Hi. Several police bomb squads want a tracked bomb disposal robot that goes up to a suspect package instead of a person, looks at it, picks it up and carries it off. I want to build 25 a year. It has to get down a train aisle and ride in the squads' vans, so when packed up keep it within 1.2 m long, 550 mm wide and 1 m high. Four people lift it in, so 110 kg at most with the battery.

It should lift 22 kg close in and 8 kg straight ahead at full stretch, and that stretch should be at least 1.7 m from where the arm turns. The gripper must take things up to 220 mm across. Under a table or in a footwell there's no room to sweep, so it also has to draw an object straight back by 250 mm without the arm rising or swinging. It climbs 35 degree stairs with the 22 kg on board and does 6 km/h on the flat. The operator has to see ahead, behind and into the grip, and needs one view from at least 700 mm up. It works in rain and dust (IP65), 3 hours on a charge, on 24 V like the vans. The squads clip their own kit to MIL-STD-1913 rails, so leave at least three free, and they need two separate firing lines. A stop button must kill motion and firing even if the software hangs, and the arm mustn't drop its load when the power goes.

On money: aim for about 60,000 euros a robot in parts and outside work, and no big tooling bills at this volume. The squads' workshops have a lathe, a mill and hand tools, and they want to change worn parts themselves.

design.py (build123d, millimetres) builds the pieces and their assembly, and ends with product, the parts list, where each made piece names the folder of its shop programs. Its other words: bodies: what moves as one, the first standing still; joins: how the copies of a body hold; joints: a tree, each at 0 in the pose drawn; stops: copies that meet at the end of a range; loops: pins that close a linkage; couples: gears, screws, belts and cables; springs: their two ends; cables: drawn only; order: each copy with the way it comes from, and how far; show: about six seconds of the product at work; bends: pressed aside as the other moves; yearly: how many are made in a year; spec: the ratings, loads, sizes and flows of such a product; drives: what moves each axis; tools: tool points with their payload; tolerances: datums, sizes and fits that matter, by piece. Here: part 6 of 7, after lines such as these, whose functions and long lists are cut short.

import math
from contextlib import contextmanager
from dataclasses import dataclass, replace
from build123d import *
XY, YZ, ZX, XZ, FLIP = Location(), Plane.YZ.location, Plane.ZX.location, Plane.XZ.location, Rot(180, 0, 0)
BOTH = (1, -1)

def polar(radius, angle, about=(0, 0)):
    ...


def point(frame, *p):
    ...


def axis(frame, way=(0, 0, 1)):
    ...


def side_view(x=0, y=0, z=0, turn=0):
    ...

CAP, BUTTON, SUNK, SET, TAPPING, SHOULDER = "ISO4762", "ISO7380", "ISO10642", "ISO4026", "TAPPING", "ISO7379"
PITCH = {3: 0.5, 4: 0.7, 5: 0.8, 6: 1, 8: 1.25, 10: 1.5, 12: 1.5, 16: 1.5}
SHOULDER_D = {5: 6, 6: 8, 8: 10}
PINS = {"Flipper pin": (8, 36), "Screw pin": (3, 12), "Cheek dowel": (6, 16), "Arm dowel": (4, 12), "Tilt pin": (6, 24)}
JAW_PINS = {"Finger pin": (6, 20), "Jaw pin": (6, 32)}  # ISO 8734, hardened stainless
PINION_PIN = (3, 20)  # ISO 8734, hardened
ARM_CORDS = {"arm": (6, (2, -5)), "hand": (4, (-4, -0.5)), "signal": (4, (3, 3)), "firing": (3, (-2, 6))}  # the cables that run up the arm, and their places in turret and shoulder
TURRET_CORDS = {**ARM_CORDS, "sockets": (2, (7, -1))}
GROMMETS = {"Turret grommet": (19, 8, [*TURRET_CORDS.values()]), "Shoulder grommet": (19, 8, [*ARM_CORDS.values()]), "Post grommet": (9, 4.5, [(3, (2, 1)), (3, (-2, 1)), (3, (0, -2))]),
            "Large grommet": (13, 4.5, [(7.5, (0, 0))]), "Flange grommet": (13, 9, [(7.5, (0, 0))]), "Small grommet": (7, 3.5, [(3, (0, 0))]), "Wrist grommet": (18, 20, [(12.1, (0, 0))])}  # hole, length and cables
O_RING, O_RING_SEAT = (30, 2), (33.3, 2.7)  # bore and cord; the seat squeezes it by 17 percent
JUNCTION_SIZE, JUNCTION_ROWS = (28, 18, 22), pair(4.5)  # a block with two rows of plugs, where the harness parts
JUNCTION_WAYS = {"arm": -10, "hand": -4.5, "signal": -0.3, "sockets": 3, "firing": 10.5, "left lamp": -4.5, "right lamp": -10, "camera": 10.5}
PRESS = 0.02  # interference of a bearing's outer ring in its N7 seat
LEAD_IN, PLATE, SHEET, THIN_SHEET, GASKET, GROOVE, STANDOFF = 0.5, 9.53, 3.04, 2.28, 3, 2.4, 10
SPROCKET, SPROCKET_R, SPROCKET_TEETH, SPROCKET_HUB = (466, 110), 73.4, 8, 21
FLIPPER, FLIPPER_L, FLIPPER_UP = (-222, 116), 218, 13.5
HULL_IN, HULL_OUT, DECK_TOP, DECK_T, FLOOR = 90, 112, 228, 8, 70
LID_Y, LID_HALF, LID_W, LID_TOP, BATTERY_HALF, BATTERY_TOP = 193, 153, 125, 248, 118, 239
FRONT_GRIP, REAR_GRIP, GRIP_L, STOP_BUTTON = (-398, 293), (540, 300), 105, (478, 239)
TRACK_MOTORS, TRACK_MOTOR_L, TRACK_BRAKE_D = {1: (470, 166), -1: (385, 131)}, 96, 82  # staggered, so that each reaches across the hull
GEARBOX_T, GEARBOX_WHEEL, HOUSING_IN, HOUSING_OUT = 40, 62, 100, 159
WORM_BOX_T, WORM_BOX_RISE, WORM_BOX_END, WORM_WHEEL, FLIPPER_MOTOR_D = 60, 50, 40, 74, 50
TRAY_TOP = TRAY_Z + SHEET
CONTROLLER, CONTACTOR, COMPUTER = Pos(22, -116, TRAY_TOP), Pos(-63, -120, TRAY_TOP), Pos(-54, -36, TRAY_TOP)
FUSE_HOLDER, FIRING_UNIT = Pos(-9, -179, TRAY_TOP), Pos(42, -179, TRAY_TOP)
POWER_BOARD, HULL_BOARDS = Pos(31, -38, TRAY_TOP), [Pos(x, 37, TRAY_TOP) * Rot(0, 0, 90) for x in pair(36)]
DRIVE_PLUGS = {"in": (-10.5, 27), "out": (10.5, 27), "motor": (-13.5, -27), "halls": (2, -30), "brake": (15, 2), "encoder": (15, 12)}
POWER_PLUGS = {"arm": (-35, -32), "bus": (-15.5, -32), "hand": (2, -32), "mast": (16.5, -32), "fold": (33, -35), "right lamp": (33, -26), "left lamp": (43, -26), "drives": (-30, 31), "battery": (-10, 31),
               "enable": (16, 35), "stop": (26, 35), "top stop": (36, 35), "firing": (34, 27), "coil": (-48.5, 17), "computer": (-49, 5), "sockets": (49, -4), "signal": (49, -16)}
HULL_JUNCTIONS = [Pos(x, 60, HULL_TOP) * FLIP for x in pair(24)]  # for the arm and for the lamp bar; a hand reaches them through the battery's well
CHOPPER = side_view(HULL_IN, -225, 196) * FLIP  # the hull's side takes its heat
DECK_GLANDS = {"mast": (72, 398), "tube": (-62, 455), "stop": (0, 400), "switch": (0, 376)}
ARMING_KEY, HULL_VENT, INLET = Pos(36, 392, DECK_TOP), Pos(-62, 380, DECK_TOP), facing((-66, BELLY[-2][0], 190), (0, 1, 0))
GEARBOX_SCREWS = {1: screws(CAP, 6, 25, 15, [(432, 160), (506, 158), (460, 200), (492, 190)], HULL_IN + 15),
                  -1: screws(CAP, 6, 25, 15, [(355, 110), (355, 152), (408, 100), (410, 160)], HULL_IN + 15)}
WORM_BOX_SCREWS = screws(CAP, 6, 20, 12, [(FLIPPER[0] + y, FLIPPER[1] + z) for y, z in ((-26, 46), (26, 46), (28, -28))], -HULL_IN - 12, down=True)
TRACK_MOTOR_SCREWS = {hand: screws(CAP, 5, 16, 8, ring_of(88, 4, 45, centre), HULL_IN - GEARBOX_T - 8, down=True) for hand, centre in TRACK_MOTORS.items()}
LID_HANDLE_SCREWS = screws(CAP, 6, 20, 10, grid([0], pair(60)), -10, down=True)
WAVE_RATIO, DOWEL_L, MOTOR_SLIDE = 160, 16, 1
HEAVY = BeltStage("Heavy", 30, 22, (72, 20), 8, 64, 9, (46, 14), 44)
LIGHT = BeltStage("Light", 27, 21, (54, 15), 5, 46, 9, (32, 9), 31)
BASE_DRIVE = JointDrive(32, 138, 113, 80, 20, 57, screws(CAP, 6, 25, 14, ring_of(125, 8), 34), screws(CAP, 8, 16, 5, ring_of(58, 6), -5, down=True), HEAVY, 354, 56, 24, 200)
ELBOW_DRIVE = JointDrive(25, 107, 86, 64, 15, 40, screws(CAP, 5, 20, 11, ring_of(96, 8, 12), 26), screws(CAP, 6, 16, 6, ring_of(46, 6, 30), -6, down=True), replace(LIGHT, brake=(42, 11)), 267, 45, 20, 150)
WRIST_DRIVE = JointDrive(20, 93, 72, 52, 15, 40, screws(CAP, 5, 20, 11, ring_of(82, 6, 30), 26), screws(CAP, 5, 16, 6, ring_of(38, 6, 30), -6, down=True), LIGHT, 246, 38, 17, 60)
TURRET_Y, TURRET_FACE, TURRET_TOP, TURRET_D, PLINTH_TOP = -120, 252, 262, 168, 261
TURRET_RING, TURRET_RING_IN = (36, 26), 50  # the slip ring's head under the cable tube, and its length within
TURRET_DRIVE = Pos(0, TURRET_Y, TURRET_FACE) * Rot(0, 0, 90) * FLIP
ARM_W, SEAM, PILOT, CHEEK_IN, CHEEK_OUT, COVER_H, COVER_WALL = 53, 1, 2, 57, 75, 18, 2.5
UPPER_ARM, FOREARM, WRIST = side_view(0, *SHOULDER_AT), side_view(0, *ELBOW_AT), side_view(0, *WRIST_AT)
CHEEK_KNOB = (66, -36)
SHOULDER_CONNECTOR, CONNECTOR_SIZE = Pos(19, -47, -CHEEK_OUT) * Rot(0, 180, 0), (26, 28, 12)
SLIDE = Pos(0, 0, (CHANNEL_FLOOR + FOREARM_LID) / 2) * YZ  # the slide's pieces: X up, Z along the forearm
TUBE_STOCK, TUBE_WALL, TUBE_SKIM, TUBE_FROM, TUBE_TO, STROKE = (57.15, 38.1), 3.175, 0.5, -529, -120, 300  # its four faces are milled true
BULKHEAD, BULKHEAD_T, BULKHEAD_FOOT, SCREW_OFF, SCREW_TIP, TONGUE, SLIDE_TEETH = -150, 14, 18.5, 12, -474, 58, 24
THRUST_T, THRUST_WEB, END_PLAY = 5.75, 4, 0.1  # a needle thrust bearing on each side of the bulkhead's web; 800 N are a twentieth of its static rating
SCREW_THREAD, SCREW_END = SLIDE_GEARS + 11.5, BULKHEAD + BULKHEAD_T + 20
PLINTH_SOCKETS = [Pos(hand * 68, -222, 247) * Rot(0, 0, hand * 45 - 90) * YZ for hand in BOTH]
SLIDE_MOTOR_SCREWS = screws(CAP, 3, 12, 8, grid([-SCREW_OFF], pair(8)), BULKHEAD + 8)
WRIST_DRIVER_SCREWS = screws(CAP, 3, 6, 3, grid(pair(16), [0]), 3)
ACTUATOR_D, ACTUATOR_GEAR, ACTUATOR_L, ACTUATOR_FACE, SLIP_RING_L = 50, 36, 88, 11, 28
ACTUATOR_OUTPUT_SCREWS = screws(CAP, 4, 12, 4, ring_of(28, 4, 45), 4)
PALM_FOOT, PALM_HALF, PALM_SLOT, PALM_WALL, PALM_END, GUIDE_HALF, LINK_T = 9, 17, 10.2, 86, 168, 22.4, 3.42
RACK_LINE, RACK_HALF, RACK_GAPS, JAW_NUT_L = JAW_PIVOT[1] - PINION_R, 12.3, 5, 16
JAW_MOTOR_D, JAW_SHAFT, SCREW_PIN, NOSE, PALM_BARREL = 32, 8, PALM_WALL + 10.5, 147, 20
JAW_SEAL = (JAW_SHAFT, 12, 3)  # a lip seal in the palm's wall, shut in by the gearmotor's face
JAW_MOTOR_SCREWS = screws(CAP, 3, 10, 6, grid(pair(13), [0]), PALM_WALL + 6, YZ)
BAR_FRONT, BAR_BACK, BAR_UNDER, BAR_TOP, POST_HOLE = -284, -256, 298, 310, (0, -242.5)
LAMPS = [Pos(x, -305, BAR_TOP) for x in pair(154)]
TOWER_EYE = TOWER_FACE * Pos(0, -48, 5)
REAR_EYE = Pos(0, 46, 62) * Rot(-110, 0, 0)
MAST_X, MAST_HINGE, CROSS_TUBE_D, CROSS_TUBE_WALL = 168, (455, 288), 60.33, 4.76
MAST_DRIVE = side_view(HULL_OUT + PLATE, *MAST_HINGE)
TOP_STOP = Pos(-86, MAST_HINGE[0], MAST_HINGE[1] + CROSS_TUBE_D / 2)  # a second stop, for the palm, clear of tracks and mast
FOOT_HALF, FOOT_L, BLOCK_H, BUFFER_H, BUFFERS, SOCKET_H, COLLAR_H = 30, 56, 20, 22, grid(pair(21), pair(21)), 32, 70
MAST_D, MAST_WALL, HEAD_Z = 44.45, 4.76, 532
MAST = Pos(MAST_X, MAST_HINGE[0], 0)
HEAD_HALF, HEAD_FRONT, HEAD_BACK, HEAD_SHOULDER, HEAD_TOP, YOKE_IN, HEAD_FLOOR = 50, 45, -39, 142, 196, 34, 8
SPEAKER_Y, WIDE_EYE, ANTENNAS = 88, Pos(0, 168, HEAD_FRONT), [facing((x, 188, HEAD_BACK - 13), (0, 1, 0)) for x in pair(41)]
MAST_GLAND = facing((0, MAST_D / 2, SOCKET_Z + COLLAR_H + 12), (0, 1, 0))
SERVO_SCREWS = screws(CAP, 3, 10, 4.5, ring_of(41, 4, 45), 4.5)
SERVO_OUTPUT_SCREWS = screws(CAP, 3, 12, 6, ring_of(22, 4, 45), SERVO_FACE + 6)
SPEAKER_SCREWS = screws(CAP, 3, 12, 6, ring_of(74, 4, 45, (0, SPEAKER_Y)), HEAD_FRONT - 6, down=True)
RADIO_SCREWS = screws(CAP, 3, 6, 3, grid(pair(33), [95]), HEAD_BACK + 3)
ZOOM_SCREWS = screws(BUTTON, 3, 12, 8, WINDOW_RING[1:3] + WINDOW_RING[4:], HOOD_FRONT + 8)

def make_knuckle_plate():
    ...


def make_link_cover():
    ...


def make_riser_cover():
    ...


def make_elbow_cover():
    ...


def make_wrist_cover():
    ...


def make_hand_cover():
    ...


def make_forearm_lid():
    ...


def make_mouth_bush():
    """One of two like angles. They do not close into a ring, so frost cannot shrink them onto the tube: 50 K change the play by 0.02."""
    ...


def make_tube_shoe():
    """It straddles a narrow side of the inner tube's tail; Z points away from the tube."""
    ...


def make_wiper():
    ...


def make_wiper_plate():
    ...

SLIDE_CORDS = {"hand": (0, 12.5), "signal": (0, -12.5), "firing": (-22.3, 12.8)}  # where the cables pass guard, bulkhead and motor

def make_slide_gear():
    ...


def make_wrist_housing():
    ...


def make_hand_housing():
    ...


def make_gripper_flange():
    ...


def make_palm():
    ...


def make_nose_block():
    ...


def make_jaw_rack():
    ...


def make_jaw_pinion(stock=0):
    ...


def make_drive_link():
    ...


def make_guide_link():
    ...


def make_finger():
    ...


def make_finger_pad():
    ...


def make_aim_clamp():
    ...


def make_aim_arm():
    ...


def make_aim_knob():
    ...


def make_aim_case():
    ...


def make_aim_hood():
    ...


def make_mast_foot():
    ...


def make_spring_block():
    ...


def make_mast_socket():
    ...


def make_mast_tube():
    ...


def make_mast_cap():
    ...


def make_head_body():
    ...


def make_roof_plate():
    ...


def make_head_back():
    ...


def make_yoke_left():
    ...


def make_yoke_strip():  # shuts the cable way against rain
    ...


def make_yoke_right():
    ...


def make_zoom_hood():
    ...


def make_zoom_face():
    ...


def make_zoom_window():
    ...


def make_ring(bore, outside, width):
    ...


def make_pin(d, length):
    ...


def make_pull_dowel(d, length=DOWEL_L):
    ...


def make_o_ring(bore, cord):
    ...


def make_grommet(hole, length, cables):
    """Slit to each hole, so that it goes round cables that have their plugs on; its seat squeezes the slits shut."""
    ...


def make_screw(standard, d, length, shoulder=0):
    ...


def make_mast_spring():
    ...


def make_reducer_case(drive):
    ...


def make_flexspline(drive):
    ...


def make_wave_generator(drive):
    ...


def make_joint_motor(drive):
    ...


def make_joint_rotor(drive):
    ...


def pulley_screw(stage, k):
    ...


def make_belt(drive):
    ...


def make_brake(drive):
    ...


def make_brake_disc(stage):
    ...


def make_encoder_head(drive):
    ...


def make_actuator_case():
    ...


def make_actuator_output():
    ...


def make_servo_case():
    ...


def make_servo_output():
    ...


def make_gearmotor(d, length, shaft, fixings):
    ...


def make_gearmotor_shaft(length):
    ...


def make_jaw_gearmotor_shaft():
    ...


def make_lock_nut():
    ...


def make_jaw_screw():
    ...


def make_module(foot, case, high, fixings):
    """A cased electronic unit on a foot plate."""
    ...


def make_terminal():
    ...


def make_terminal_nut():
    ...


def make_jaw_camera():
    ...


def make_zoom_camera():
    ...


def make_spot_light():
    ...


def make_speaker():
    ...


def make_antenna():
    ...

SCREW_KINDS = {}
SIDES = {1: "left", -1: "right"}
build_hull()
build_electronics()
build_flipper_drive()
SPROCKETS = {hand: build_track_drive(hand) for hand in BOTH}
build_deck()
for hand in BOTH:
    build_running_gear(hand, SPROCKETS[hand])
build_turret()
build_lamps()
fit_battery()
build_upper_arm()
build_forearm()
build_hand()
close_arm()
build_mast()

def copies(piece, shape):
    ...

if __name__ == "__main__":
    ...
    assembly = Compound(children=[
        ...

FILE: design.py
        *copies("Slide gearmotor shaft", make_gearmotor_shaft(BULKHEAD_T + 12.5)),  # Slide gearmotor shaft
        *copies("Slide gear", make_slide_gear()),  # Slide gear
        *copies("Lock nut", make_lock_nut()),  # Lock nut
        *copies("Mouth bush", make_mouth_bush()),  # Mouth bush
        *copies("Tube shoe", make_tube_shoe()),  # Tube shoe
        *copies("Wiper", make_wiper()),  # Wiper
        *copies("Wiper plate", make_wiper_plate()),  # Wiper plate
        *copies("Wrist housing", make_wrist_housing()),  # Wrist housing
        *copies("Wrist driver", make_module((39, 22), (25, 22), 12, WRIST_DRIVER_SCREWS)),  # Wrist driver
        *copies("Forearm lid", make_forearm_lid()),  # Forearm lid
        *copies("Reducer 20 case", make_reducer_case(WRIST_DRIVE)),  # Reducer 20 case
        *copies("Reducer 20 flexspline", make_flexspline(WRIST_DRIVE)),  # Reducer 20 flexspline
        *copies("Reducer 20 wave generator", make_wave_generator(WRIST_DRIVE)),  # Reducer 20 wave generator
        *copies("Reducer 20 seal", make_ring(WRIST_DRIVE.output, WRIST_DRIVE.output + 10, 4)),  # Reducer 20 seal
        *copies("Encoder 20 ring", make_ring(LIGHT.bore - 1, LIGHT.bore + 10, 3.5)),  # Encoder 20 ring
        *copies("Encoder 20 head", make_encoder_head(WRIST_DRIVE)),  # Encoder 20 head
        *copies("Motor 60 W", make_joint_motor(WRIST_DRIVE)),  # Motor 60 W
        *copies("Motor 60 W rotor", make_joint_rotor(WRIST_DRIVE)),  # Motor 60 W rotor
        *copies("Belt 20", make_belt(WRIST_DRIVE)),  # Belt 20
        *copies("Brake 20", make_brake(WRIST_DRIVE)),  # Brake 20
        *copies("Brake 20 disc", make_brake_disc(WRIST_DRIVE.stage)),  # Brake 20 disc
        *copies("Pull dowel 5", make_pull_dowel(5)),  # Pull dowel 5
        *copies("Hand housing", make_hand_housing()),  # Hand housing
        *copies("Actuator", make_actuator_case()),  # Actuator
        *copies("Actuator output", make_actuator_output()),  # Actuator output
        *copies("Slip ring", make_pin(12.5 + 2 * PRESS, SLIP_RING_L)),  # Slip ring
        *copies("Wrist grommet", make_grommet(*GROMMETS["Wrist grommet"])),  # Wrist grommet
        *copies("Gripper flange", make_gripper_flange()),  # Gripper flange
        *copies("Flange grommet", make_grommet(*GROMMETS["Flange grommet"])),  # Flange grommet
        *copies("Palm", make_palm()),  # Palm
        *copies("Jaw seal", make_ring(*JAW_SEAL)),  # Jaw seal
        *copies("Jaw gearmotor", make_gearmotor(JAW_MOTOR_D, 64, JAW_SHAFT, JAW_MOTOR_SCREWS.seen_from(YZ * Pos(0, 0, PALM_WALL)))),  # Jaw gearmotor
        *copies("Jaw gearmotor shaft", make_jaw_gearmotor_shaft()),  # Jaw gearmotor shaft
        *copies("Jaw rack", make_jaw_rack()),  # Jaw rack
        *copies("Jaw screw", make_jaw_screw()),  # Jaw screw
        *copies("Jaw nut", make_ring(10.1, 16, JAW_NUT_L)),  # Jaw nut
        *copies("Screw pin", make_pin(*PINS["Screw pin"])),  # Screw pin
        *copies("Thrust bearing", make_ring(6.05, 19, THRUST_T)),  # Thrust bearing
        *copies("Nose block", make_nose_block()),  # Nose block
        *copies("Nose bush", make_ring(6, 8, 6)),  # Nose bush
        *copies("Jaw camera", make_jaw_camera()),  # Jaw camera
        *copies("Jaw pin", make_pin(*JAW_PINS["Jaw pin"])),  # Jaw pin
        *copies("Jaw pinion", make_jaw_pinion()),  # Jaw pinion
        *copies("Pinion bush", make_ring(6.02, 8, 12)),  # Pinion bush
        *copies("Pinion pin", make_pin(*PINION_PIN)),  # Pinion pin
        *copies("Drive link", make_drive_link()),  # Drive link
        *copies("Finger", make_finger()),  # Finger
        *copies("Finger pin", make_pin(*JAW_PINS["Finger pin"])),  # Finger pin
        *copies("Finger pad", make_finger_pad()),  # Finger pad
        *copies("Guide link", make_guide_link()),  # Guide link
        *copies("Link cover", make_link_cover()),  # Link cover
        *copies("Riser cover", make_riser_cover()),  # Riser cover
        *copies("Elbow cover", make_elbow_cover()),  # Elbow cover
        *copies("Terminal", make_terminal()),  # Terminal
        *copies("Terminal nut", make_terminal_nut()),  # Terminal nut
        *copies("Red terminal", make_terminal()),  # Red terminal
        *copies("Wrist cover", make_wrist_cover()),  # Wrist cover
        *copies("Hand cover", make_hand_cover()),  # Hand cover
        *copies("Knuckle plate", make_knuckle_plate()),  # Knuckle plate
        *copies("Aim clamp", make_aim_clamp()),  # Aim clamp
        *copies("Aim case", make_aim_case()),  # Aim case
        *copies("Aim hood", make_aim_hood()),  # Aim hood
        *copies("Aim arm", make_aim_arm()),  # Aim arm
        *copies("Aim knob", make_aim_knob()),  # Aim knob
        *copies("Mast foot", make_mast_foot()),  # Mast foot
        *copies("Spring block", make_spring_block()),  # Spring block
        *copies("Mast spring", make_mast_spring()),  # Mast spring
        *copies("Mast socket", make_mast_socket()),  # Mast socket
        *copies("Mast tube", make_mast_tube()),  # Mast tube
        *copies("Head body", make_head_body()),  # Head body
        *copies("Servo", make_servo_case()),  # Servo
        *copies("Servo output", make_servo_output()),  # Servo output
        *copies("Servo seal", make_o_ring(*O_RING)),  # Servo seal
        *copies("Mast cap", make_mast_cap()),  # Mast cap
        *copies("Speaker", make_speaker()),  # Speaker
        *copies("Roof plate", make_roof_plate()),  # Roof plate
        *copies("Head back", make_head_back()),  # Head back
        *copies("Radio", make_module((74, 66), (58, 66), 18, RADIO_SCREWS.moved(Pos(0, -95, -HEAD_BACK)))),  # Radio
        *copies("Zoom hood", make_zoom_hood()),  # Zoom hood
        *copies("Zoom face", make_zoom_face()),  # Zoom face
        *copies("Zoom camera", make_zoom_camera()),  # Zoom camera
        *copies("Zoom window", make_zoom_window()),  # Zoom window
        *copies("Spot light", make_spot_light()),  # Spot light
        *copies("Yoke left", make_yoke_left()),  # Yoke left
        *copies("Yoke strip", make_yoke_strip()),  # Yoke strip
        *copies("Yoke right", make_yoke_right()),  # Yoke right
        *copies("Tilt pin", make_pin(*PINS["Tilt pin"])),  # Tilt pin
        *copies("Antenna", make_antenna()),  # Antenna
        *copies("Button screw M10x20", make_screw(BUTTON, 10, 20)),  # Button screw M10x20
        *copies("Button screw M3x10", make_screw(BUTTON, 3, 10)),  # Button screw M3x10
        *copies("Button screw M3x12", make_screw(BUTTON, 3, 12)),  # Button screw M3x12
        *copies("Button screw M3x25", make_screw(BUTTON, 3, 25)),  # Button screw M3x25
        *copies("Button screw M3x6", make_screw(BUTTON, 3, 6)),  # Button screw M3x6
        *copies("Button screw M3x8", make_screw(BUTTON, 3, 8)),  # Button screw M3x8
        *copies("Button screw M4x10", make_screw(BUTTON, 4, 10)),  # Button screw M4x10
        *copies("Button screw M4x16", make_screw(BUTTON, 4, 16)),  # Button screw M4x16
        *copies("Button screw M4x8", make_screw(BUTTON, 4, 8)),  # Button screw M4x8
        *copies("Button screw M5x10", make_screw(BUTTON, 5, 10)),  # Button screw M5x10
        *copies("Button screw M5x20", make_screw(BUTTON, 5, 20)),  # Button screw M5x20
        *copies("Button screw M6x16", make_screw(BUTTON, 6, 16)),  # Button screw M6x16
        *copies("Button screw M6x20", make_screw(BUTTON, 6, 20)),  # Button screw M6x20
        *copies("Button screw M6x25", make_screw(BUTTON, 6, 25)),  # Button screw M6x25
        *copies("Button screw M8x20", make_screw(BUTTON, 8, 20)),  # Button screw M8x20
        *copies("Button screw M8x25", make_screw(BUTTON, 8, 25)),  # Button screw M8x25
        *copies("Cap screw M10x30", make_screw(CAP, 10, 30)),  # Cap screw M10x30
        *copies("Cap screw M3x10", make_screw(CAP, 3, 10)),  # Cap screw M3x10
        *copies("Cap screw M3x12", make_screw(CAP, 3, 12)),  # Cap screw M3x12
        *copies("Cap screw M3x16", make_screw(CAP, 3, 16)),  # Cap screw M3x16
        *copies("Cap screw M3x20", make_screw(CAP, 3, 20)),  # Cap screw M3x20
        *copies("Cap screw M3x30", make_screw(CAP, 3, 30)),  # Cap screw M3x30
        *copies("Cap screw M3x6", make_screw(CAP, 3, 6)),  # Cap screw M3x6
        *copies("Cap screw M3x8", make_screw(CAP, 3, 8)),  # Cap screw M3x8
        *copies("Cap screw M4x12", make_screw(CAP, 4, 12)),  # Cap screw M4x12
        *copies("Cap screw M4x20", make_screw(CAP, 4, 20)),  # Cap screw M4x20
        *copies("Cap screw M4x30", make_screw(CAP, 4, 30)),  # Cap screw M4x30
        *copies("Cap screw M4x55", make_screw(CAP, 4, 55)),  # Cap screw M4x55
        *copies("Cap screw M4x8", make_screw(CAP, 4, 8)),  # Cap screw M4x8
        *copies("Cap screw M5x16", make_screw(CAP, 5, 16)),  # Cap screw M5x16
        *copies("Cap screw M5x20", make_screw(CAP, 5, 20)),  # Cap screw M5x20
        *copies("Cap screw M5x25", make_screw(CAP, 5, 25)),  # Cap screw M5x25
        *copies("Cap screw M5x35", make_screw(CAP, 5, 35)),  # Cap screw M5x35
        *copies("Cap screw M6x16", make_screw(CAP, 6, 16)),  # Cap screw M6x16
        *copies("Cap screw M6x20", make_screw(CAP, 6, 20)),  # Cap screw M6x20
        *copies("Cap screw M6x25", make_screw(CAP, 6, 25)),  # Cap screw M6x25
        *copies("Cap screw M8x16", make_screw(CAP, 8, 16)),  # Cap screw M8x16
        *copies("Cap screw M8x20", make_screw(CAP, 8, 20)),  # Cap screw M8x20
        *copies("Countersunk screw M3x10", make_screw(SUNK, 3, 10)),  # Countersunk screw M3x10
        *copies("Countersunk screw M3x6", make_screw(SUNK, 3, 6)),  # Countersunk screw M3x6
        *copies("Countersunk screw M3x8", make_screw(SUNK, 3, 8)),  # Countersunk screw M3x8
        *copies("Countersunk screw M4x10", make_screw(SUNK, 4, 10)),  # Countersunk screw M4x10
        *copies("Countersunk screw M4x8", make_screw(SUNK, 4, 8)),  # Countersunk screw M4x8
        *copies("Countersunk screw M5x16", make_screw(SUNK, 5, 16)),  # Countersunk screw M5x16
        *copies("Countersunk screw M5x20", make_screw(SUNK, 5, 20)),  # Countersunk screw M5x20
        *copies("Countersunk screw M5x40", make_screw(SUNK, 5, 40)),  # Countersunk screw M5x40
        *copies("Countersunk screw M6x16", make_screw(SUNK, 6, 16)),  # Countersunk screw M6x16
        *copies("Set screw M3x3", make_screw(SET, 3, 3)),  # Set screw M3x3
        *copies("Set screw M3x4", make_screw(SET, 3, 4)),  # Set screw M3x4
        *copies("Set screw M4x10", make_screw(SET, 4, 10)),  # Set screw M4x10
        *copies("Set screw M4x8", make_screw(SET, 4, 8)),  # Set screw M4x8
        *copies("Set screw M5x10", make_screw(SET, 5, 10)),  # Set screw M5x10
        *copies("Shoulder screw 6x45", make_screw(SHOULDER, 5, 54.5, 45)),  # Shoulder screw 6x45
        *copies("Shoulder screw 8x30", make_screw(SHOULDER, 6, 41, 30)),  # Shoulder screw 8x30
        *copies("Tapping screw 2.9x16", make_screw(TAPPING, 2.9, 16)),  # Tapping screw 2.9x16
        *copies("Tapping screw 2.9x9.5", make_screw(TAPPING, 2.9, 9.5)),  # Tapping screw 2.9x9.5
    ])

SAND, BLACK, PRINTED, RUBBER, STEEL = "#a8937f paint", "#1b1c20 anodised", "#2b2d33 plastic", "black rubber", "stainless steel"
ALUMINIUM, BENT_ALUMINIUM, STAINLESS, SHAFT_STEEL = "aluminium 6061-T6", "aluminium 5052-H32", "stainless steel 303", "alloy steel 42CrMo4"


def made(material, finish, *names):
    return {name: {"folder": name.lower().replace(" ", "_"), "material": material, "finish": finish} for name in names}


def thread(d, z0, z1, male=False, pitch=None, on=XY):
    return [{"male": male, "d": d, "pitch": pitch or PITCH[d], "from": point(on, 0, 0, z0), "to": point(on, 0, 0, z1)}]


def threads_for(s, deep):
    return [t for place in s.places for t in thread(s.d, -s.grip, -s.grip - deep, on=place)]


def bought(name, grams, finish=STEEL, threads=None, **more):
    return {"bought": name, "grams": grams, "finish": finish, **({"threads": threads} if threads else {}), **more}


def bought_screw(s, size):
    if s.standard == SHOULDER:
        return bought(f"shoulder screw ISO 7379 {size}, hardened", round(SHOULDER_D[s.d] ** 2 * (s.length + 8) / 165), threads=thread(s.d, -s.grip, -s.length, True))
    return {"bought": f"{s.standard} {size}", "finish": STEEL}


def joint_drive_pieces(drive, reducer_grams, motor_grams, brake_torque):
    size, belt = drive.size, drive.belt
    reducer, motor = f"strain wave reducer size {size} 160:1, hollow shaft, crossed-roller output bearing", f"brushless motor 24 V {drive.watts} W with Hall sensors, slotted flange"
    brake, encoder = f"spring-applied brake 24 V {brake_torque} Nm", f"absolute magnetic ring encoder 17 bit for size {size}"
    return {f"Reducer {size} case": bought(reducer, round(0.65 * reducer_grams), "steel", threads_for(drive.encoder_screws, 6)),
            f"Reducer {size} flexspline": bought(reducer, round(0.2 * reducer_grams), "steel", threads_for(drive.output_screws, 13)),
            f"Reducer {size} wave generator": bought(reducer, round(0.15 * reducer_grams), "steel"),
            f"Reducer {size} seal": bought(f"shaft seal {drive.output}x{drive.output + 10}x4 NBR", round(drive.output / 9), RUBBER),
            f"Motor {drive.watts} W": bought(motor, round(0.72 * motor_grams), "black paint"),
            f"Motor {drive.watts} W rotor": bought(motor, round(0.28 * motor_grams), "steel"),
            f"Brake {size}": bought(brake, round(drive.stage.brake[0] ** 2 * drive.stage.brake[1] / 200), "zinc steel"),
            f"Brake {size} disc": bought(brake, 8, "blackened steel"),
            f"Encoder {size} head": bought(encoder, 6, "green plastic"),
            f"Encoder {size} ring": bought(encoder, 7, "blackened steel"),
            f"Belt {size}": bought(f"timing belt HTD {belt}-3M-{drive.stage.width}", round(belt * drive.stage.width / 400), RUBBER, material="rubber")}


def bearing_pieces(size, grams):
    """Sealed and greased for life, with the larger clearance that tight seats need."""
    return {f"Bearing {size} {ring}": bought(f"sealed ball bearing {size}-2RS C3", round(share * grams), "steel") for ring, share in (("inner", 0.3), ("outer", 0.7))}


def pulley_pieces(stage):
    return {f"{stage.name} {use} pulley": bought(f"timing pulley HTD 3M {stage.teeth[k]} teeth, D-bore {bore}", round((4 * stage.radius(k) ** 2 - bore ** 2) * (stage.width + 3) / 470), "aluminium",
                                                 thread(pulley_screw(stage, k).d, stage.radius(k), bore / 2, on=Pos(0, 0, pulley_screw(stage, k).places[0].position.Z) * YZ))
            for k, (use, bore) in enumerate((("joint", stage.shaft), ("motor", stage.motor_shaft)))}


def track_gearbox_pieces(hand):
    side = SIDES[hand]
    name = f"flat hollow-shaft gearbox 15:1, {math.dist(SPROCKET, TRACK_MOTORS[hand]):.0f} mm centres"
    return {f"Track gearbox {side}": bought(name, 1120, "grey paint", threads_for(GEARBOX_SCREWS[hand].handed(hand), 12) + threads_for(TRACK_MOTOR_SCREWS[hand].handed(hand), 10)),
            f"Track gearbox hub {side}": bought(name, 430, "steel"), f"Track gearbox input {side}": bought(name, {1: 160, -1: 420}[hand], "steel")}


FLIPPER_MOTOR, TRACK_MOTOR_NAME = "brushless servo motor 24 V 200 W with 600:1 worm head (50 mm centres, 150 Nm output), brake, slip clutch and encoder", "flat brushless motor 90 mm 24 V 750 W with 4 Nm brake and encoder"
ACTUATOR, SERVO = "hollow cycloidal servo actuator size 50, 24 V 30 W 36 Nm, with brake, encoder and CAN driver", "hollow servo actuator 24 V 8 W 5 Nm with encoder and CAN driver"
SLIDE_MOTOR, JAW_MOTOR = "servo gearmotor 22 mm 24 V 60 W 29:1 with encoder and CAN driver", "servo gearmotor 32 mm 24 V 30 W 123:1, 3 Nm, cross-drilled shaft, with encoder and CAN driver"
LEAD_SCREW, DAMPER, STOP = "lead screw Tr10x2 with bronze nut", "hydraulic damper 14 mm with centring springs and eyes", "latching emergency stop button 16 mm 24 V 3 A, potted, IP67"
MAIN_SWITCH = "latching push switch 16 mm 24 V 3 A, potted, IP67"
PALM_STOP, KEY_SWITCH = "latching emergency stop button with 40 mm head, M16, 24 V 3 A, IP67", "key switch M16 24 V 3 A, key free only when off, IP67"
JAW_LEAD_SCREW = "lead screw Tr10x2 x 61 with socket end and bronze nut"

PIECES = {
    **made(ALUMINIUM, SAND, "Hull side left", "Hull side right", "Deck", "Battery lid", "Stub cap", "Bogie", "Roller beam", "Badge plate left", "Badge plate right", "Sprocket housing",
           "Flipper hub", "Idler carrier", "Plinth", "Cheek left", "Cheek right", "Trunnion", "Upper arm left", "Upper arm right", "Forearm", "Forearm lid", "Wrist housing", "Hand housing", "Knuckle plate",
           "Hatch", "Camera tower", "Head body", "Head back", "Yoke left", "Yoke right"),
    **made(ALUMINIUM, BLACK, "Latch", "Handle arm", "Grip", "Rear bracket left", "Rear bracket right", "Cross tube", "Sprocket", "Turret plate", "Shoulder cover", "Inner tube", "Wiper plate", "Rail",
           "Gripper flange", "Palm", "Nose block", "Guide link", "Finger", "Bar post", "Lamp bar", "Lamp top", "Lamp foot", "Lamp frame", "Bezel", "Camera window", "Aim clamp", "Aim arm",
           "Aim knob", "Aim case", "Aim hood", "Mast foot", "Spring block", "Mast socket", "Mast tube", "Mast cap", "Roof plate", "Zoom face"),
    **made(ALUMINIUM, "aluminium", "Tray", "Bulkhead", "Heavy cable tube", "Light cable tube"),
    **made(BENT_ALUMINIUM, SAND, "Belly"),
    **made("aluminium 6063-T6", BLACK, "Lamp body"),
    **made("aluminium 7075-T6", "#45464a anodised", "Stub"),
    **made(STAINLESS, STEEL, "Axle", "Seal sleeve", "Flipper sleeve", "Spring sleeve"),
    **made("stainless steel 304", "#1b1c20 paint", "Drive link"),
    **made(SHAFT_STEEL, "blackened steel", "Sprocket shaft", "Flipper shaft", "Jaw rack", "Jaw pinion", "Slide gear"),
    **made(SHAFT_STEEL, "chrome", "Guide rod"),
    **made("acetal (POM)", "black plastic", "Wheel", "Mouth bush", "Tube shoe", "Slider"),
    **made("PA12", PRINTED, "Link cover", "Riser cover", "Cheek cover", "Elbow cover", "Wrist cover", "Hand cover", "Rear camera case", "Gear guard"),
    **made("PA12", SAND, "Zoom hood"),
    **made("acrylic", "clear", "Lamp lens", "Zoom window"),
    **made("rubber NR", RUBBER, "Track", "Finger pad"),
    **made("rubber EPDM", RUBBER, "Deck gasket", "Lid gasket", "Hatch gasket", "Yoke strip"),
    **made("rubber NBR", RUBBER, "Wiper"),
    **made("FR4", "green plastic", "Power board", "Drive board"),
    **joint_drive_pieces(BASE_DRIVE, 2900, 700, 1.3), **joint_drive_pieces(ELBOW_DRIVE, 1500, 260, 0.6), **joint_drive_pieces(WRIST_DRIVE, 980, 190, 0.2),
    **pulley_pieces(HEAVY), **pulley_pieces(LIGHT), **track_gearbox_pieces(1), **track_gearbox_pieces(-1),
    **bearing_pieces("6201", 38), **bearing_pieces("6205", 130), **bearing_pieces("6005", 80),
    **{piece: bought_screw(*kind) for piece, kind in SCREW_KINDS.items()},
    **{piece: {"bought": f"ISO2338 {d}x{length}"} for piece, (d, length) in PINS.items()},
    **{piece: bought(f"hardened stainless dowel pin ISO 8734 {d}x{length}", round(d ** 2 * length / 165, 1), "steel") for piece, (d, length) in JAW_PINS.items()},
    **{f"Pull dowel {d}": bought(f"hardened dowel pin with inside thread ISO 8735 {d}x{DOWEL_L}", d - 3, "steel") for d in (5, 6)},
    **{piece: bought(f"split rubber grommet for a {hole} mm hole, {len(cables)}-way", round(hole ** 2 * length / 1300, 1), RUBBER, material="rubber") for piece, (hole, length, cables) in GROMMETS.items()},
    "Track motor": bought(TRACK_MOTOR_NAME, 1870, "black paint"),
    "Track motor rotor": bought(TRACK_MOTOR_NAME, 550, "steel"),
    "Flipper gearmotor": bought(FLIPPER_MOTOR, 3000, "grey paint", threads_for(WORM_BOX_SCREWS.moved(Pos(-FLIPPER[0], -FLIPPER[1], HULL_IN)), 9.5)),
    "Flipper gearmotor hub": bought(FLIPPER_MOTOR, 1350, "bronze"),
    "Actuator": bought(ACTUATOR, 730, "black paint"),
    "Actuator output": bought(ACTUATOR, 170, threads=threads_for(ACTUATOR_OUTPUT_SCREWS.moved(Pos(0, 0, ACTUATOR_FACE)), 10)),
    "Servo": bought(SERVO, 150, "black paint", threads_for(SERVO_SCREWS, 7)),
    "Servo output": bought(SERVO, 45, threads=threads_for(SERVO_OUTPUT_SCREWS, 8)),
    "Slide gearmotor": bought(SLIDE_MOTOR, 190, threads=threads_for(SLIDE_MOTOR_SCREWS.moved(Pos(SCREW_OFF, 0, -BULKHEAD)), 6)),
    "Slide gearmotor shaft": bought(SLIDE_MOTOR, 10),
    "Jaw gearmotor": bought(JAW_MOTOR, 290, threads=threads_for(JAW_MOTOR_SCREWS.seen_from(YZ * Pos(0, 0, PALM_WALL)), 6)),
    "Jaw gearmotor shaft": bought(JAW_MOTOR, 12),
    "Thrust bearing": bought("needle thrust bearing AXK 0619 with washers LS 0619 and AS 0619", 9, "steel"),
    "Nose bush": bought("plain bush 6x8x6 PTFE-lined", 1, "bronze"),
    "Screw bush": bought("plain bush 6x8x4 PTFE-lined", 1, "bronze"),
    "Servo seal": {"bought": "ORING 30x2", "finish": RUBBER},
    "Sleeve O-ring": {"bought": "ORING 25x1.5", "finish": RUBBER},
    "Circlip": bought("circlip DIN 471 25x1.2", 1.9, "blackened steel", material="spring steel", flexible=True),
    "Pinion pin": bought("hardened dowel pin ISO 8734 3x20", 1.1, "steel"),
    "Pinion bush": bought("plain bush 6x8x12 PTFE-lined", 2, "bronze"),
    "Rod bush": bought("plain bush 16x18x15 PTFE-lined", 6, "bronze"),
    "Jaw screw": bought(JAW_LEAD_SCREW, 28),
    "Jaw nut": bought(JAW_LEAD_SCREW, 17, "bronze", thread(16, JAW_NUT_L, 0, True)),
    "Track carcass": bought("endless rubberised aramid cord ply with 5 mm square glass-fibre cross rods", 610, RUBBER, material="rubber"),
    "Lead screw": bought(LEAD_SCREW, 165, threads=thread(5, SCREW_THREAD, SCREW_END, True)),
    "Lock nut": {"bought": "ISO7040 M5", "finish": STEEL},
    "Lead nut": bought(LEAD_SCREW, 21, "bronze", thread(16, 20, 0, True)),
    "Slip ring": bought("capsule slip ring 12.5 mm, 18 ways 2 A, two of them for Ethernet", 15, "black plastic"),
    "Turret slip ring": bought("capsule slip ring 19 mm with 36 mm power head: 2 ways 20 A, 2 ways 10 A, 22 ways 2 A, four of them for Ethernet and four between earthed guard rings", 110, "black plastic"),
    "Junction block": bought("screw-down junction block with keyed, latching plugs: 4 ways 20 A, 18 ways 2 A, and 4 screened ways behind a wall", 22, "black plastic"),
    "Shoulder connector": bought("sealed (IP67) screw-down in-line connector with keyed, latching plugs: 4 ways 20 A, 18 ways 2 A, and 4 screened ways behind a wall", 18, "black plastic"),
    "Damper": bought(DAMPER, 45, "black paint"),
    "Damper rod": bought(DAMPER, 20),
    "Track spring": bought("compression spring, wire 4, outside 25, 8 active coils, ground ends, free length 76, 35 N/mm", 65, "#1f4a86 paint"),
    "Mast spring": bought("spring mount 29 x 22 with M6 end plugs", 45, "#a9a7a0 paint", thread(6, 0, 8) + thread(6, BUFFER_H, BUFFER_H - 8)),
    "Key": bought("parallel key DIN 6885 A 8x7x32", 13, "steel"),
    "Flipper key": bought("parallel key DIN 6885 A 8x7x56", 24, "steel"),
    "Pull dowel 8": bought("hardened stainless dowel pin with inside thread ISO 8735 8x30", 10, "steel"),
    "Bogie bush": bought("plain bush 20x23x40 PTFE-lined", 30, "bronze"),
    "Flipper seal": bought("shaft seal 32x47x7 NBR", 15, RUBBER),
    "Sprocket seal": bought("shaft seal 32x52x6 NBR", 15, RUBBER),
    "Jaw seal": bought("shaft seal 8x12x3 NBR", 0.5, RUBBER),
    "Sprocket washer": bought("washer ISO 7094 M10", 19, "blackened steel"),
    "Badge spacer": bought("spacer 5.3 x 12 x 24 aluminium", 6, "aluminium"),
    "Standoff": bought("hexagon standoff M3 x 10 male-female", 2, "brass", thread(3, 0, -5, True) + thread(3, STANDOFF, 3)),
    "Tray mount": bought("rubber mount 15 x 10 M4 male-female", 6, RUBBER, thread(4, 0, -4.5, True) + thread(4, 10, 3.5)),
    "Battery": bought("lithium-ion battery 25.2 V 40 Ah with protection board, enable input, thermistor and 200 A fuse", 8500, "#2d4f7c plastic"),
    "Battery socket": bought("blind-mate battery connector 200 A with signal contacts", 150, "black plastic"),
    "Track controller": bought("twin brushless motor controller 24 V 2 x 80 A peak, CAN, with an enable input that feeds its gate drivers and brake outputs", 420, "aluminium"),
    "Brake chopper": bought("shunt regulator with its resistor, cuts in at 32 V, 40 A peak, 450 W for 10 s", 130, "aluminium"),
    "Contactor": bought("contactor 24 V coil, 135 A, 200 A for 5 minutes", 190, "black plastic"),
    "Computer": bought("embedded computer 12 V 10 W with CAN, inertial sensor and a 6-port single-pair Ethernet switch with current-limited 12 V for cameras", 160, "aluminium"),
    "Radio": bought("Ethernet radio 12 V 8 W with two camera ports and audio amplifier", 120, "aluminium"),
    "Lid handle": bought("bridge handle 120 mm M6 polyamide", 70, PRINTED, threads_for(LID_HANDLE_SCREWS, 12)),
    "Accessory socket": bought("sealed circular socket, M12 panel thread", 18, threads=thread(12, 0, -5, True) + thread(16, 14, 6, True)),
    "Socket cap": bought("protective screw cap M16", 5, PRINTED, thread(16, 6, 14)),
    "Terminal": bought("binding post 4 mm", 6, threads=thread(4, 0, -7, True)),
    "Red terminal": bought("binding post 4 mm red", 6, "#c0283a plastic", thread(4, 0, -7, True)),
    "Terminal nut": {"bought": "ISO4032 M4", "finish": STEEL},
    "Cable gland": {"bought": "GLAND M12", "finish": "black plastic"},
    "Firing unit": bought("two-channel firing unit 24 V with CAN and key input; isolated outputs, limited to 3 A and shorted until armed and fired", 110, "aluminium"),
    "Arming switch": bought(KEY_SWITCH, 35, "black plastic", thread(16, 0, -DECK_T, True)),
    "Arming key": bought(KEY_SWITCH, 6, "#c0283a plastic"),
    "Fuse holder": bought("three-way panel fuse holder 32 V, wired from behind, with blade fuses of 50, 20 and 10 A", 60, "black plastic"),
    "Charging inlet": bought("sealed two-pole charging socket 30 V 20 A, touch-proof, M16 panel thread", 30, threads=thread(16, 0, -8, True) + thread(16, 14, 6, True)),
    "Wrist driver": bought("miniature servo driver 24 V 5 A with CAN, encoder input and brake output", 20, "aluminium"),
    "Top stop": bought(PALM_STOP, 22, "#e0a818 plastic", thread(16, 0, -8, True)),
    "Top stop knob": bought(PALM_STOP, 9, "#b02020 plastic"),
    "Vent": bought("membrane vent M12, IP67, 4 litres a minute", 3, "black plastic", thread(12, 0, -6, True)),
    "Blanking plug": bought("blanking plug M12x1.5 with hexagon socket, aluminium", 3, SAND, thread(12, 0, -5, True)),
    "Blind nut": bought("closed-end press-in nut M6, knurled, watertight", 5, threads=thread(6, 0, -DECK_T - 1)),
    "Stub washer": {"bought": "ISO7089 M10", "finish": STEEL},
    "Stop button": bought(STOP, 18, "#e0a818 plastic", thread(16, 0, -PLATE - 8, True, 1)),
    "Stop button knob": bought(STOP, 3, "#b02020 plastic"),
    "Stop button nut": bought("panel nut M16x1", 3, threads=thread(16, 0, 4, pitch=1)),
    "Main switch": bought(MAIN_SWITCH, 18, "black plastic", thread(16, 0, -PLATE - 8, True, 1)),
    "Main switch knob": bought(MAIN_SWITCH, 2),
    "Main switch nut": bought("panel nut M16x1", 3, threads=thread(16, 0, 4, pitch=1)),
    "Camera": bought("sealed Ethernet camera module 24 mm 12 V 1.5 W", 30, "#101418 plastic"),
    "Jaw camera": bought("sealed Ethernet bullet camera 14 mm 12 V 1 W", 12, "#101418 plastic", thread(8, 0, -5, True)),
    "Zoom camera": bought("30x zoom Ethernet block camera 12 V 4 W", 260, "#101418 plastic", threads_for(ZOOM_SCREWS, 6)),
    "Spot light": bought("LED spot 12 V 1 W", 12, "chrome"),
    "LED module": bought("LED module 24 V 10 W with twin reflector", 60, "#f2f2f5 plastic"),
    "Speaker": bought("weatherproof loudspeaker 94 mm 8 ohm 10 W", 260, "#15171d plastic", threads_for(SPEAKER_SCREWS.moved(Pos(0, -SPEAKER_Y, -HEAD_FRONT)), 7)),
    "Antenna": bought("whip antenna 2.4 GHz", 30, "black plastic", thread(8, 0, -8, True))}


# ---- Cables

CABLE_BEND = 3.1  # the radius of a bend, in diameters


def run(body, frame, *points):
    return [(body, Vector(point(frame, *p))) for p in points]


def hull(*points):
    return run("hull", XY, *points)


def plug(body, board, name, rise):
    """Leaves a board's plug, straight up."""
    x, y = {**DRIVE_PLUGS, **POWER_PLUGS}[name]
    return run(body, board, (x, y, STANDOFF + 1.6), (x, y, STANDOFF + rise))


def junction(body, block, row, name, rise):
    """Leaves a junction block's plug, straight out."""
    return run(body, block, *((JUNCTION_WAYS[name], JUNCTION_ROWS[row], JUNCTION_SIZE[2] + z) for z in (0, rise)))


def cable(d, *runs):
    """A cable along the corners of its runs."""
    bodies, corners = zip(*(corner for r in runs for corner in r))
    legs = [b - a for a, b in zip(corners, corners[1:])]
    reach = [0, *(CABLE_BEND * d * math.tan(math.radians(a.get_angle(b)) / 2) for a, b in zip(legs, legs[1:])), 0]
    through = []
    for k, leg in enumerate(legs):
        way, fit = leg.normalized(), min(1, 0.98 * leg.length / (reach[k] + reach[k + 1] or 1))
        through += [[bodies[k], tuple(corners[k] + way * reach[k] * fit), tuple(way)], [bodies[k + 1], tuple(corners[k + 1] - way * reach[k + 1] * fit), tuple(way)]]
    return {"d": d, "finish": RUBBER, "through": through}


def joined(*lengths):
    return {**lengths[0], "through": [p for length in lengths for p in length["through"]]}


def clock_spring(d, before, body, frame, lane, z, pitch, turns, leave, after):
    """A cable that comes along a joint's axis in its lane, and winds outward, clockwise, in a flat spiral at z, which it leaves for the other link at that angle.
    In the bore the cables are sleeved into one stiff bundle. The spiral is drawn wound up; it opens as the arm unfolds, and takes the joint's turn by bending."""
    bend, (inner, last) = CABLE_BEND * d, before[-1]
    way, heading = math.copysign(1, z - point(frame.inverse(), *last)[2]), math.degrees(math.atan2(lane[1], lane[0])) - 90
    hook = polar(bend, heading, lane)
    centre = polar(bend, heading - 90, hook)
    start, radius = math.degrees(math.atan2(centre[1], centre[0])), math.hypot(*centre) + bend
    sweep = 360 * turns + (start - leave - 360 * turns) % 360
    count, middle = math.ceil(sweep / 60), heading + 90 - (heading + 90 - start) % 360 / 2
    station = lambda on, spot, angle: [on, point(frame, *spot, z), axis(frame, (*polar(1, angle), 0))]
    spiral = [station(inner if 2 * k < count else body, polar(radius + pitch * a / 360, start - a), start - a - 90) for k in range(count) for a in [sweep * k / count]]
    end = polar(radius + pitch * sweep / 360, leave)
    return joined(cable(d, before, run(inner, frame, (*lane, z - way * bend))), {"through": [station(inner, hook, heading), station(inner, polar(bend, middle, centre), middle - 90), *spiral]},
                  cable(d, run(body, frame, (*end, z), (*polar(20, leave - 90, end), z)), after))


def leads(drive, frame, body, high):
    """Where the leads leave a joint's motor, brake and encoder."""
    stage, motor = drive.stage, (drive.centres - 0.3 * drive.motor_holes, drive.motor_holes + 2.5)
    return {"motor": run(body, frame, (*motor, drive.ledge + 3), (*motor, high)),
            "brake": run(body, frame, *((drive.centres, -stage.brake[0] / 2 - out, stage.top + stage.brake[1] - 2.5) for out in (0, 9))),
            "encoder": run(body, frame, (-stage.encoder_post, 0, stage.top + 4), (-stage.encoder_post, 0, stage.top + 9.5))}


def halls(body, board):
    """The Hall sensors' cores leave the motor's cable for a plug of their own."""
    return cable(2, plug(body, board, "halls", 18), plug(body, board, "motor", 18)[1:])


def port(k, rise):
    """Leaves one of the computer's Ethernet ports."""
    return run("hull", COMPUTER, (24, 9 * k - 22, 24), (24, 9 * k - 22, 24 + rise))

def hull_cables():
    power = lambda name, rise: plug("hull", POWER_BOARD, name, rise)
    flipper, turret = (lambda name, rise, board=board: plug("hull", board, name, rise) for board in HULL_BOARDS)
    battery, top, lane = LID_Y - BATTERY_HALF, TRAY_TOP + 26, 83
    aft = lambda hand, z: hull((hand * lane, 45, z), (hand * lane, 336, z))
    fuse = lambda k, end, z: run("hull", FUSE_HOLDER, (12 * k, 12 * end, 24), (12 * k, 12 * end, z - TRAY_TOP))
    gearmotor = lambda up, out: run("hull", side_view(WORM_BOX_T / 2 - HULL_IN, *FLIPPER), (222, WORM_BOX_RISE + up, out), (172, WORM_BOX_RISE + up, out))
    to_block = lambda name: junction("hull", HULL_JUNCTIONS[1], 0, name, 46)[::-1]
    to_plinth = lambda name, x: junction("hull", HULL_JUNCTIONS[1], 1, name, 28) + hull((x + 44, 10, 168), (x + 40, -130, 158), (x, -193, 156), (x, -193, 236))
    post = lambda x, y, z: hull((x, POST_HOLE[1] + y, 236), (x, POST_HOLE[1] + y, z))
    mast_fork, tube_fork, tube_end = hull((lane, 20, 182)), hull((-lane, 20, 195)), hull((-30, *MAST_HINGE))
    return [cable(9, hull((-50, battery, 121), (-50, -100, 121))),
            cable(9, hull((-44, -130, 105), (-30, -130, 105))),
            cable(9, hull((-20, battery, 144), (-20, -100, 144), (-20, -100, top))),
            *(cable(5, hull((x, -140, 120), (x, -162, 122), (-34, -164, 126)), fuse(k, 1, 130)[::-1]) for x, k in ((-52, -1), (-72, 0))),
            cable(5, fuse(-1, -1, 134), hull((-28, -110, 134), (-28, -60, 134)), power("drives", 46)[::-1]),
            cable(6, hull((18, -92, top), (18, -92, 136)), power("drives", 40)[::-1]),
            cable(5, hull((54, -140, top), (54, -140, 174), (46, -196, 196)), run("hull", CHOPPER, (0, 0, 44), (0, 0, 24))),
            cable(3, hull((32, -88, top), (32, -88, 140)), power("enable", 52)[::-1]),
            cable(4, fuse(1, -1, 130), hull((26, -110, 130)), power("battery", 42)[::-1]),
            cable(4, power("battery", 58), hull((2, battery, 146))),
            cable(6, fuse(0, -1, 152), hull((-27, -136, 154), (-27, -60, 154), (-36, -20, 160), (-lane, 20, 203)), aft(-1, 203), run("hull", INLET, (0, 0, -60), (0, 0, -16))),
            cable(3, power("coil", 40), hull((-62, -80, 122), (-62, -100, 122))),
            cable(4, power("computer", 38), run("hull", COMPUTER, (14, 6, 38), (14, 6, 24))),
            cable(6, power("bus", 44), flipper("in", 44)[::-1]),
            cable(6, flipper("out", 33), turret("in", 33)[::-1]),
            cable(6, flipper("motor", 63), gearmotor(0, 0)),
            cable(2, flipper("brake", 60), gearmotor(-12, 8)),
            cable(2, flipper("encoder", 60), gearmotor(-12, -8)),
            *(halls("hull", board) for board in HULL_BOARDS),
            *(cable(d, lead, way, turret(name, 46)[::-1]) for (name, lead), d, way in zip(leads(BASE_DRIVE, TURRET_DRIVE, "hull", 106).items(), (5, 2, 2), ([], hull((-32, 34, 160)), hull((40, -120, 160))))),
            cable(10, hull((66, -100, top), (66, -100, 150), (lane, 45, 140), (lane, TRACK_MOTORS[-1][0], 140), (TRACK_MOTOR_L + GEARBOX_T - HULL_IN, TRACK_MOTORS[-1][0], 140))),
            cable(10, hull((44, -100, top), (44, -100, 162), (66, -20, 164)), aft(1, 196)[:1], hull((lane, 326, 196), (18, 366, 190), (18, TRACK_MOTORS[1][0] - 38, 190))),
            cable(5, power("mast", 76), mast_fork),
            cable(3, port(4, 40), hull((40, 16, 152)), mast_fork),
            cable(6, mast_fork, aft(1, 182), hull((*DECK_GLANDS["mast"], 182), (*DECK_GLANDS["mast"], 274), (50, 404, 326)), run("mast", MAST, (-92, 34, 382)),
                  run("mast", MAST * MAST_GLAND, (0, 0, 72), (0, 0, -MAST_D / 2 - 3)), run("mast", MAST, (0, 0, HEAD_Z))),
            *(cable(3, tail, hull((-40, 14, 154)), tube_fork) for tail in (power("fold", 62), power("top stop", 64), port(3, 30))),
            cable(6, tube_fork, aft(-1, 195), hull((*DECK_GLANDS["tube"], 192), (*DECK_GLANDS["tube"], MAST_HINGE[1])), tube_end),
            cable(3, tube_end, run("hull", MAST_DRIVE, (0, -14, -ACTUATOR_L - 16), (0, -14, -ACTUATOR_L))),
            cable(3, tube_end, run("hull", Pos(0, *MAST_HINGE), (0, 0, 0)), run("hull", Pos(0, *MAST_HINGE) * REAR_EYE, (0, 0, -49), (0, 0, -24))),
            cable(2, tube_end, run("hull", TOP_STOP, (30, 8, -30), (0, 0, -30), (0, 0, -20))),
            cable(4, power("stop", 120), aft(1, 208), hull((0, 362, 206), (*DECK_GLANDS["stop"], 206), (*DECK_GLANDS["stop"], 272), (44, 420, 239), (62, *STOP_BUTTON), (HULL_OUT - 18, *STOP_BUTTON))),
            cable(4, hull((-54, battery, 150), (-54, 30, 150), (-lane, 30, 211), (-lane, 330, 211), (0, 346, 204), (*DECK_GLANDS["switch"], 206), (*DECK_GLANDS["switch"], 272), (-44, 420, 239),
                          (-44, *STOP_BUTTON), (18 - HULL_OUT, *STOP_BUTTON))),
            cable(3, power("firing", 44), run("hull", FIRING_UNIT, (14, 8, 44), (14, 8, 30))),
            cable(3, run("hull", FIRING_UNIT, (24, 8, 30), (24, 8, 60)), hull((lane + 2, -150, 214)), aft(1, 214), hull((60, 366, 192)), run("hull", ARMING_KEY, (0, 0, -36), (0, 0, -24))),
            *(cable(d, tail, to_block(name)) for d, tail, name in ((3, power("left lamp", 60), "left lamp"), (3, power("right lamp", 60), "right lamp"), (3, port(0, 36), "camera"), (2, power("sockets", 60), "sockets"))),
            *(cable(3, to_plinth(f"{side} lamp", hand * 4), post(hand * 2, 1, 304), hull((hand * 34, -249, 304), (hand * 116, -253, 304), (hand * 136, -253, 286)),
                    run("hull", lamp, (0, 27, -24), (0, 27, 40), (0, 21, 56))) for (hand, side), lamp in zip(SIDES.items(), LAMPS[::-1])),
            cable(3, to_plinth("camera", 0), post(0, -2, 350), run("hull", TOWER_EYE, (0, 0, -70), (0, 0, -24))),
            *(cable(2, port(k, 24), power("signal", 48)[1:]) for k in (1, 2)),
            *(cable(2, to_plinth("sockets", hand * 8), hull((hand * 8, -220, 236)), run("hull", place, (0, 0, -16), (0, 0, -5))) for hand, place in zip(BOTH, PLINTH_SOCKETS))]


def at_connector(name, end):
    """Where a cable leaves the shoulder's connector, downward or upward."""
    across = {"arm": 8, "hand": 2.4, "signal": -2.4, "firing": -9}[name]
    return run("turret", UPPER_ARM * SHOULDER_CONNECTOR, (across, end * CONNECTOR_SIZE[1] / 2, 8))


def turret_cables():
    """From the tray to the junction block, on to the slip ring, and from that up through the turret and out through the right cheek."""
    tube_end, cables = TURRET_FACE - HEAVY.top - 4, []
    for name, (d, (x, y)) in TURRET_CORDS.items():
        source = run("hull", FIRING_UNIT, (-14, 8, 30), (-14, 8, 58)) + hull((28, -60, 146)) if name == "firing" else plug("hull", POWER_BOARD, name, 54)
        block = lambda row, rise: junction("hull", HULL_JUNCTIONS[0], row, name, rise)
        if name == "sockets":
            onward = run("turret", XY, (CHEEK_IN - 1.5, TURRET_Y + 22, TURRET_TOP + 5)) + run("turret", UPPER_ARM, (*CHEEK_KNOB, CHEEK_IN - 1.5), (*CHEEK_KNOB, CHEEK_OUT - 5))
        else:
            (_, end), = onward = at_connector(name, -1)
            onward = run("turret", XY, (-40, TURRET_Y + 0.5 * (end.Y - TURRET_Y), TURRET_TOP + 5), (end.X, TURRET_Y + 0.8 * (end.Y - TURRET_Y), TURRET_TOP + 7)) + onward
        cables += [cable(d, source, block(0, 54)[::-1]),
                   cable(d, block(1, 44), hull((x, -50, 154), (x, -92, 121), (x, TURRET_Y + y, 121), (x, TURRET_Y + y, tube_end - TURRET_RING[1] - 3))),
                   cable(d, run("turret", Pos(0, TURRET_Y), (x, y, tube_end + TURRET_RING_IN), (x, y, TURRET_TOP + 5)), onward)]
    return cables


def through_shoulder(name, after):
    """From the connector back in through the shoulder; hand and signal cable are wound together."""
    (d, lane), (z, pitch, leave) = ARM_CORDS[name], {"arm": (35.5, 6.2, 75), "hand": (30, 10.4, 85), "signal": (30, 10.4, 85), "firing": (25.5, 6, 95)}[name]
    return clock_spring(d, at_connector(name, 1) + run("turret", UPPER_ARM, (*lane, -CHEEK_OUT - 11)), "upper arm", UPPER_ARM, lane, z, pitch, 2, leave, after)


def coiled(name, before, after):
    """A cable with a retractile length, which takes up the slide's stroke; the three are wound together."""
    d, lane, centre = ARM_CORDS[name][0], SLIDE_CORDS[name], (-SCREW_OFF, 0)
    start, frame = math.degrees(math.atan2(lane[1], lane[0] + SCREW_OFF)), FOREARM * SLIDE
    first = cable(d, before, run("forearm", frame, (*lane, TUBE_TO + 2), (*lane, BULKHEAD - 98)))
    coil = [["forearm" if k < 28 else "slide", point(frame, *polar(8.5, start + 90 * k, centre), BULKHEAD - 112 - 3.4 * k), axis(frame, (*polar(0.97, start + 90 * (k + 1)), -0.25))] for k in range(1, 56)]
    return joined(first, {"through": coil}, cable(d, after))


def backwards(length):
    return {**length, "through": [[body, spot, tuple(-v for v in way)] for body, spot, way in length["through"][::-1]]}
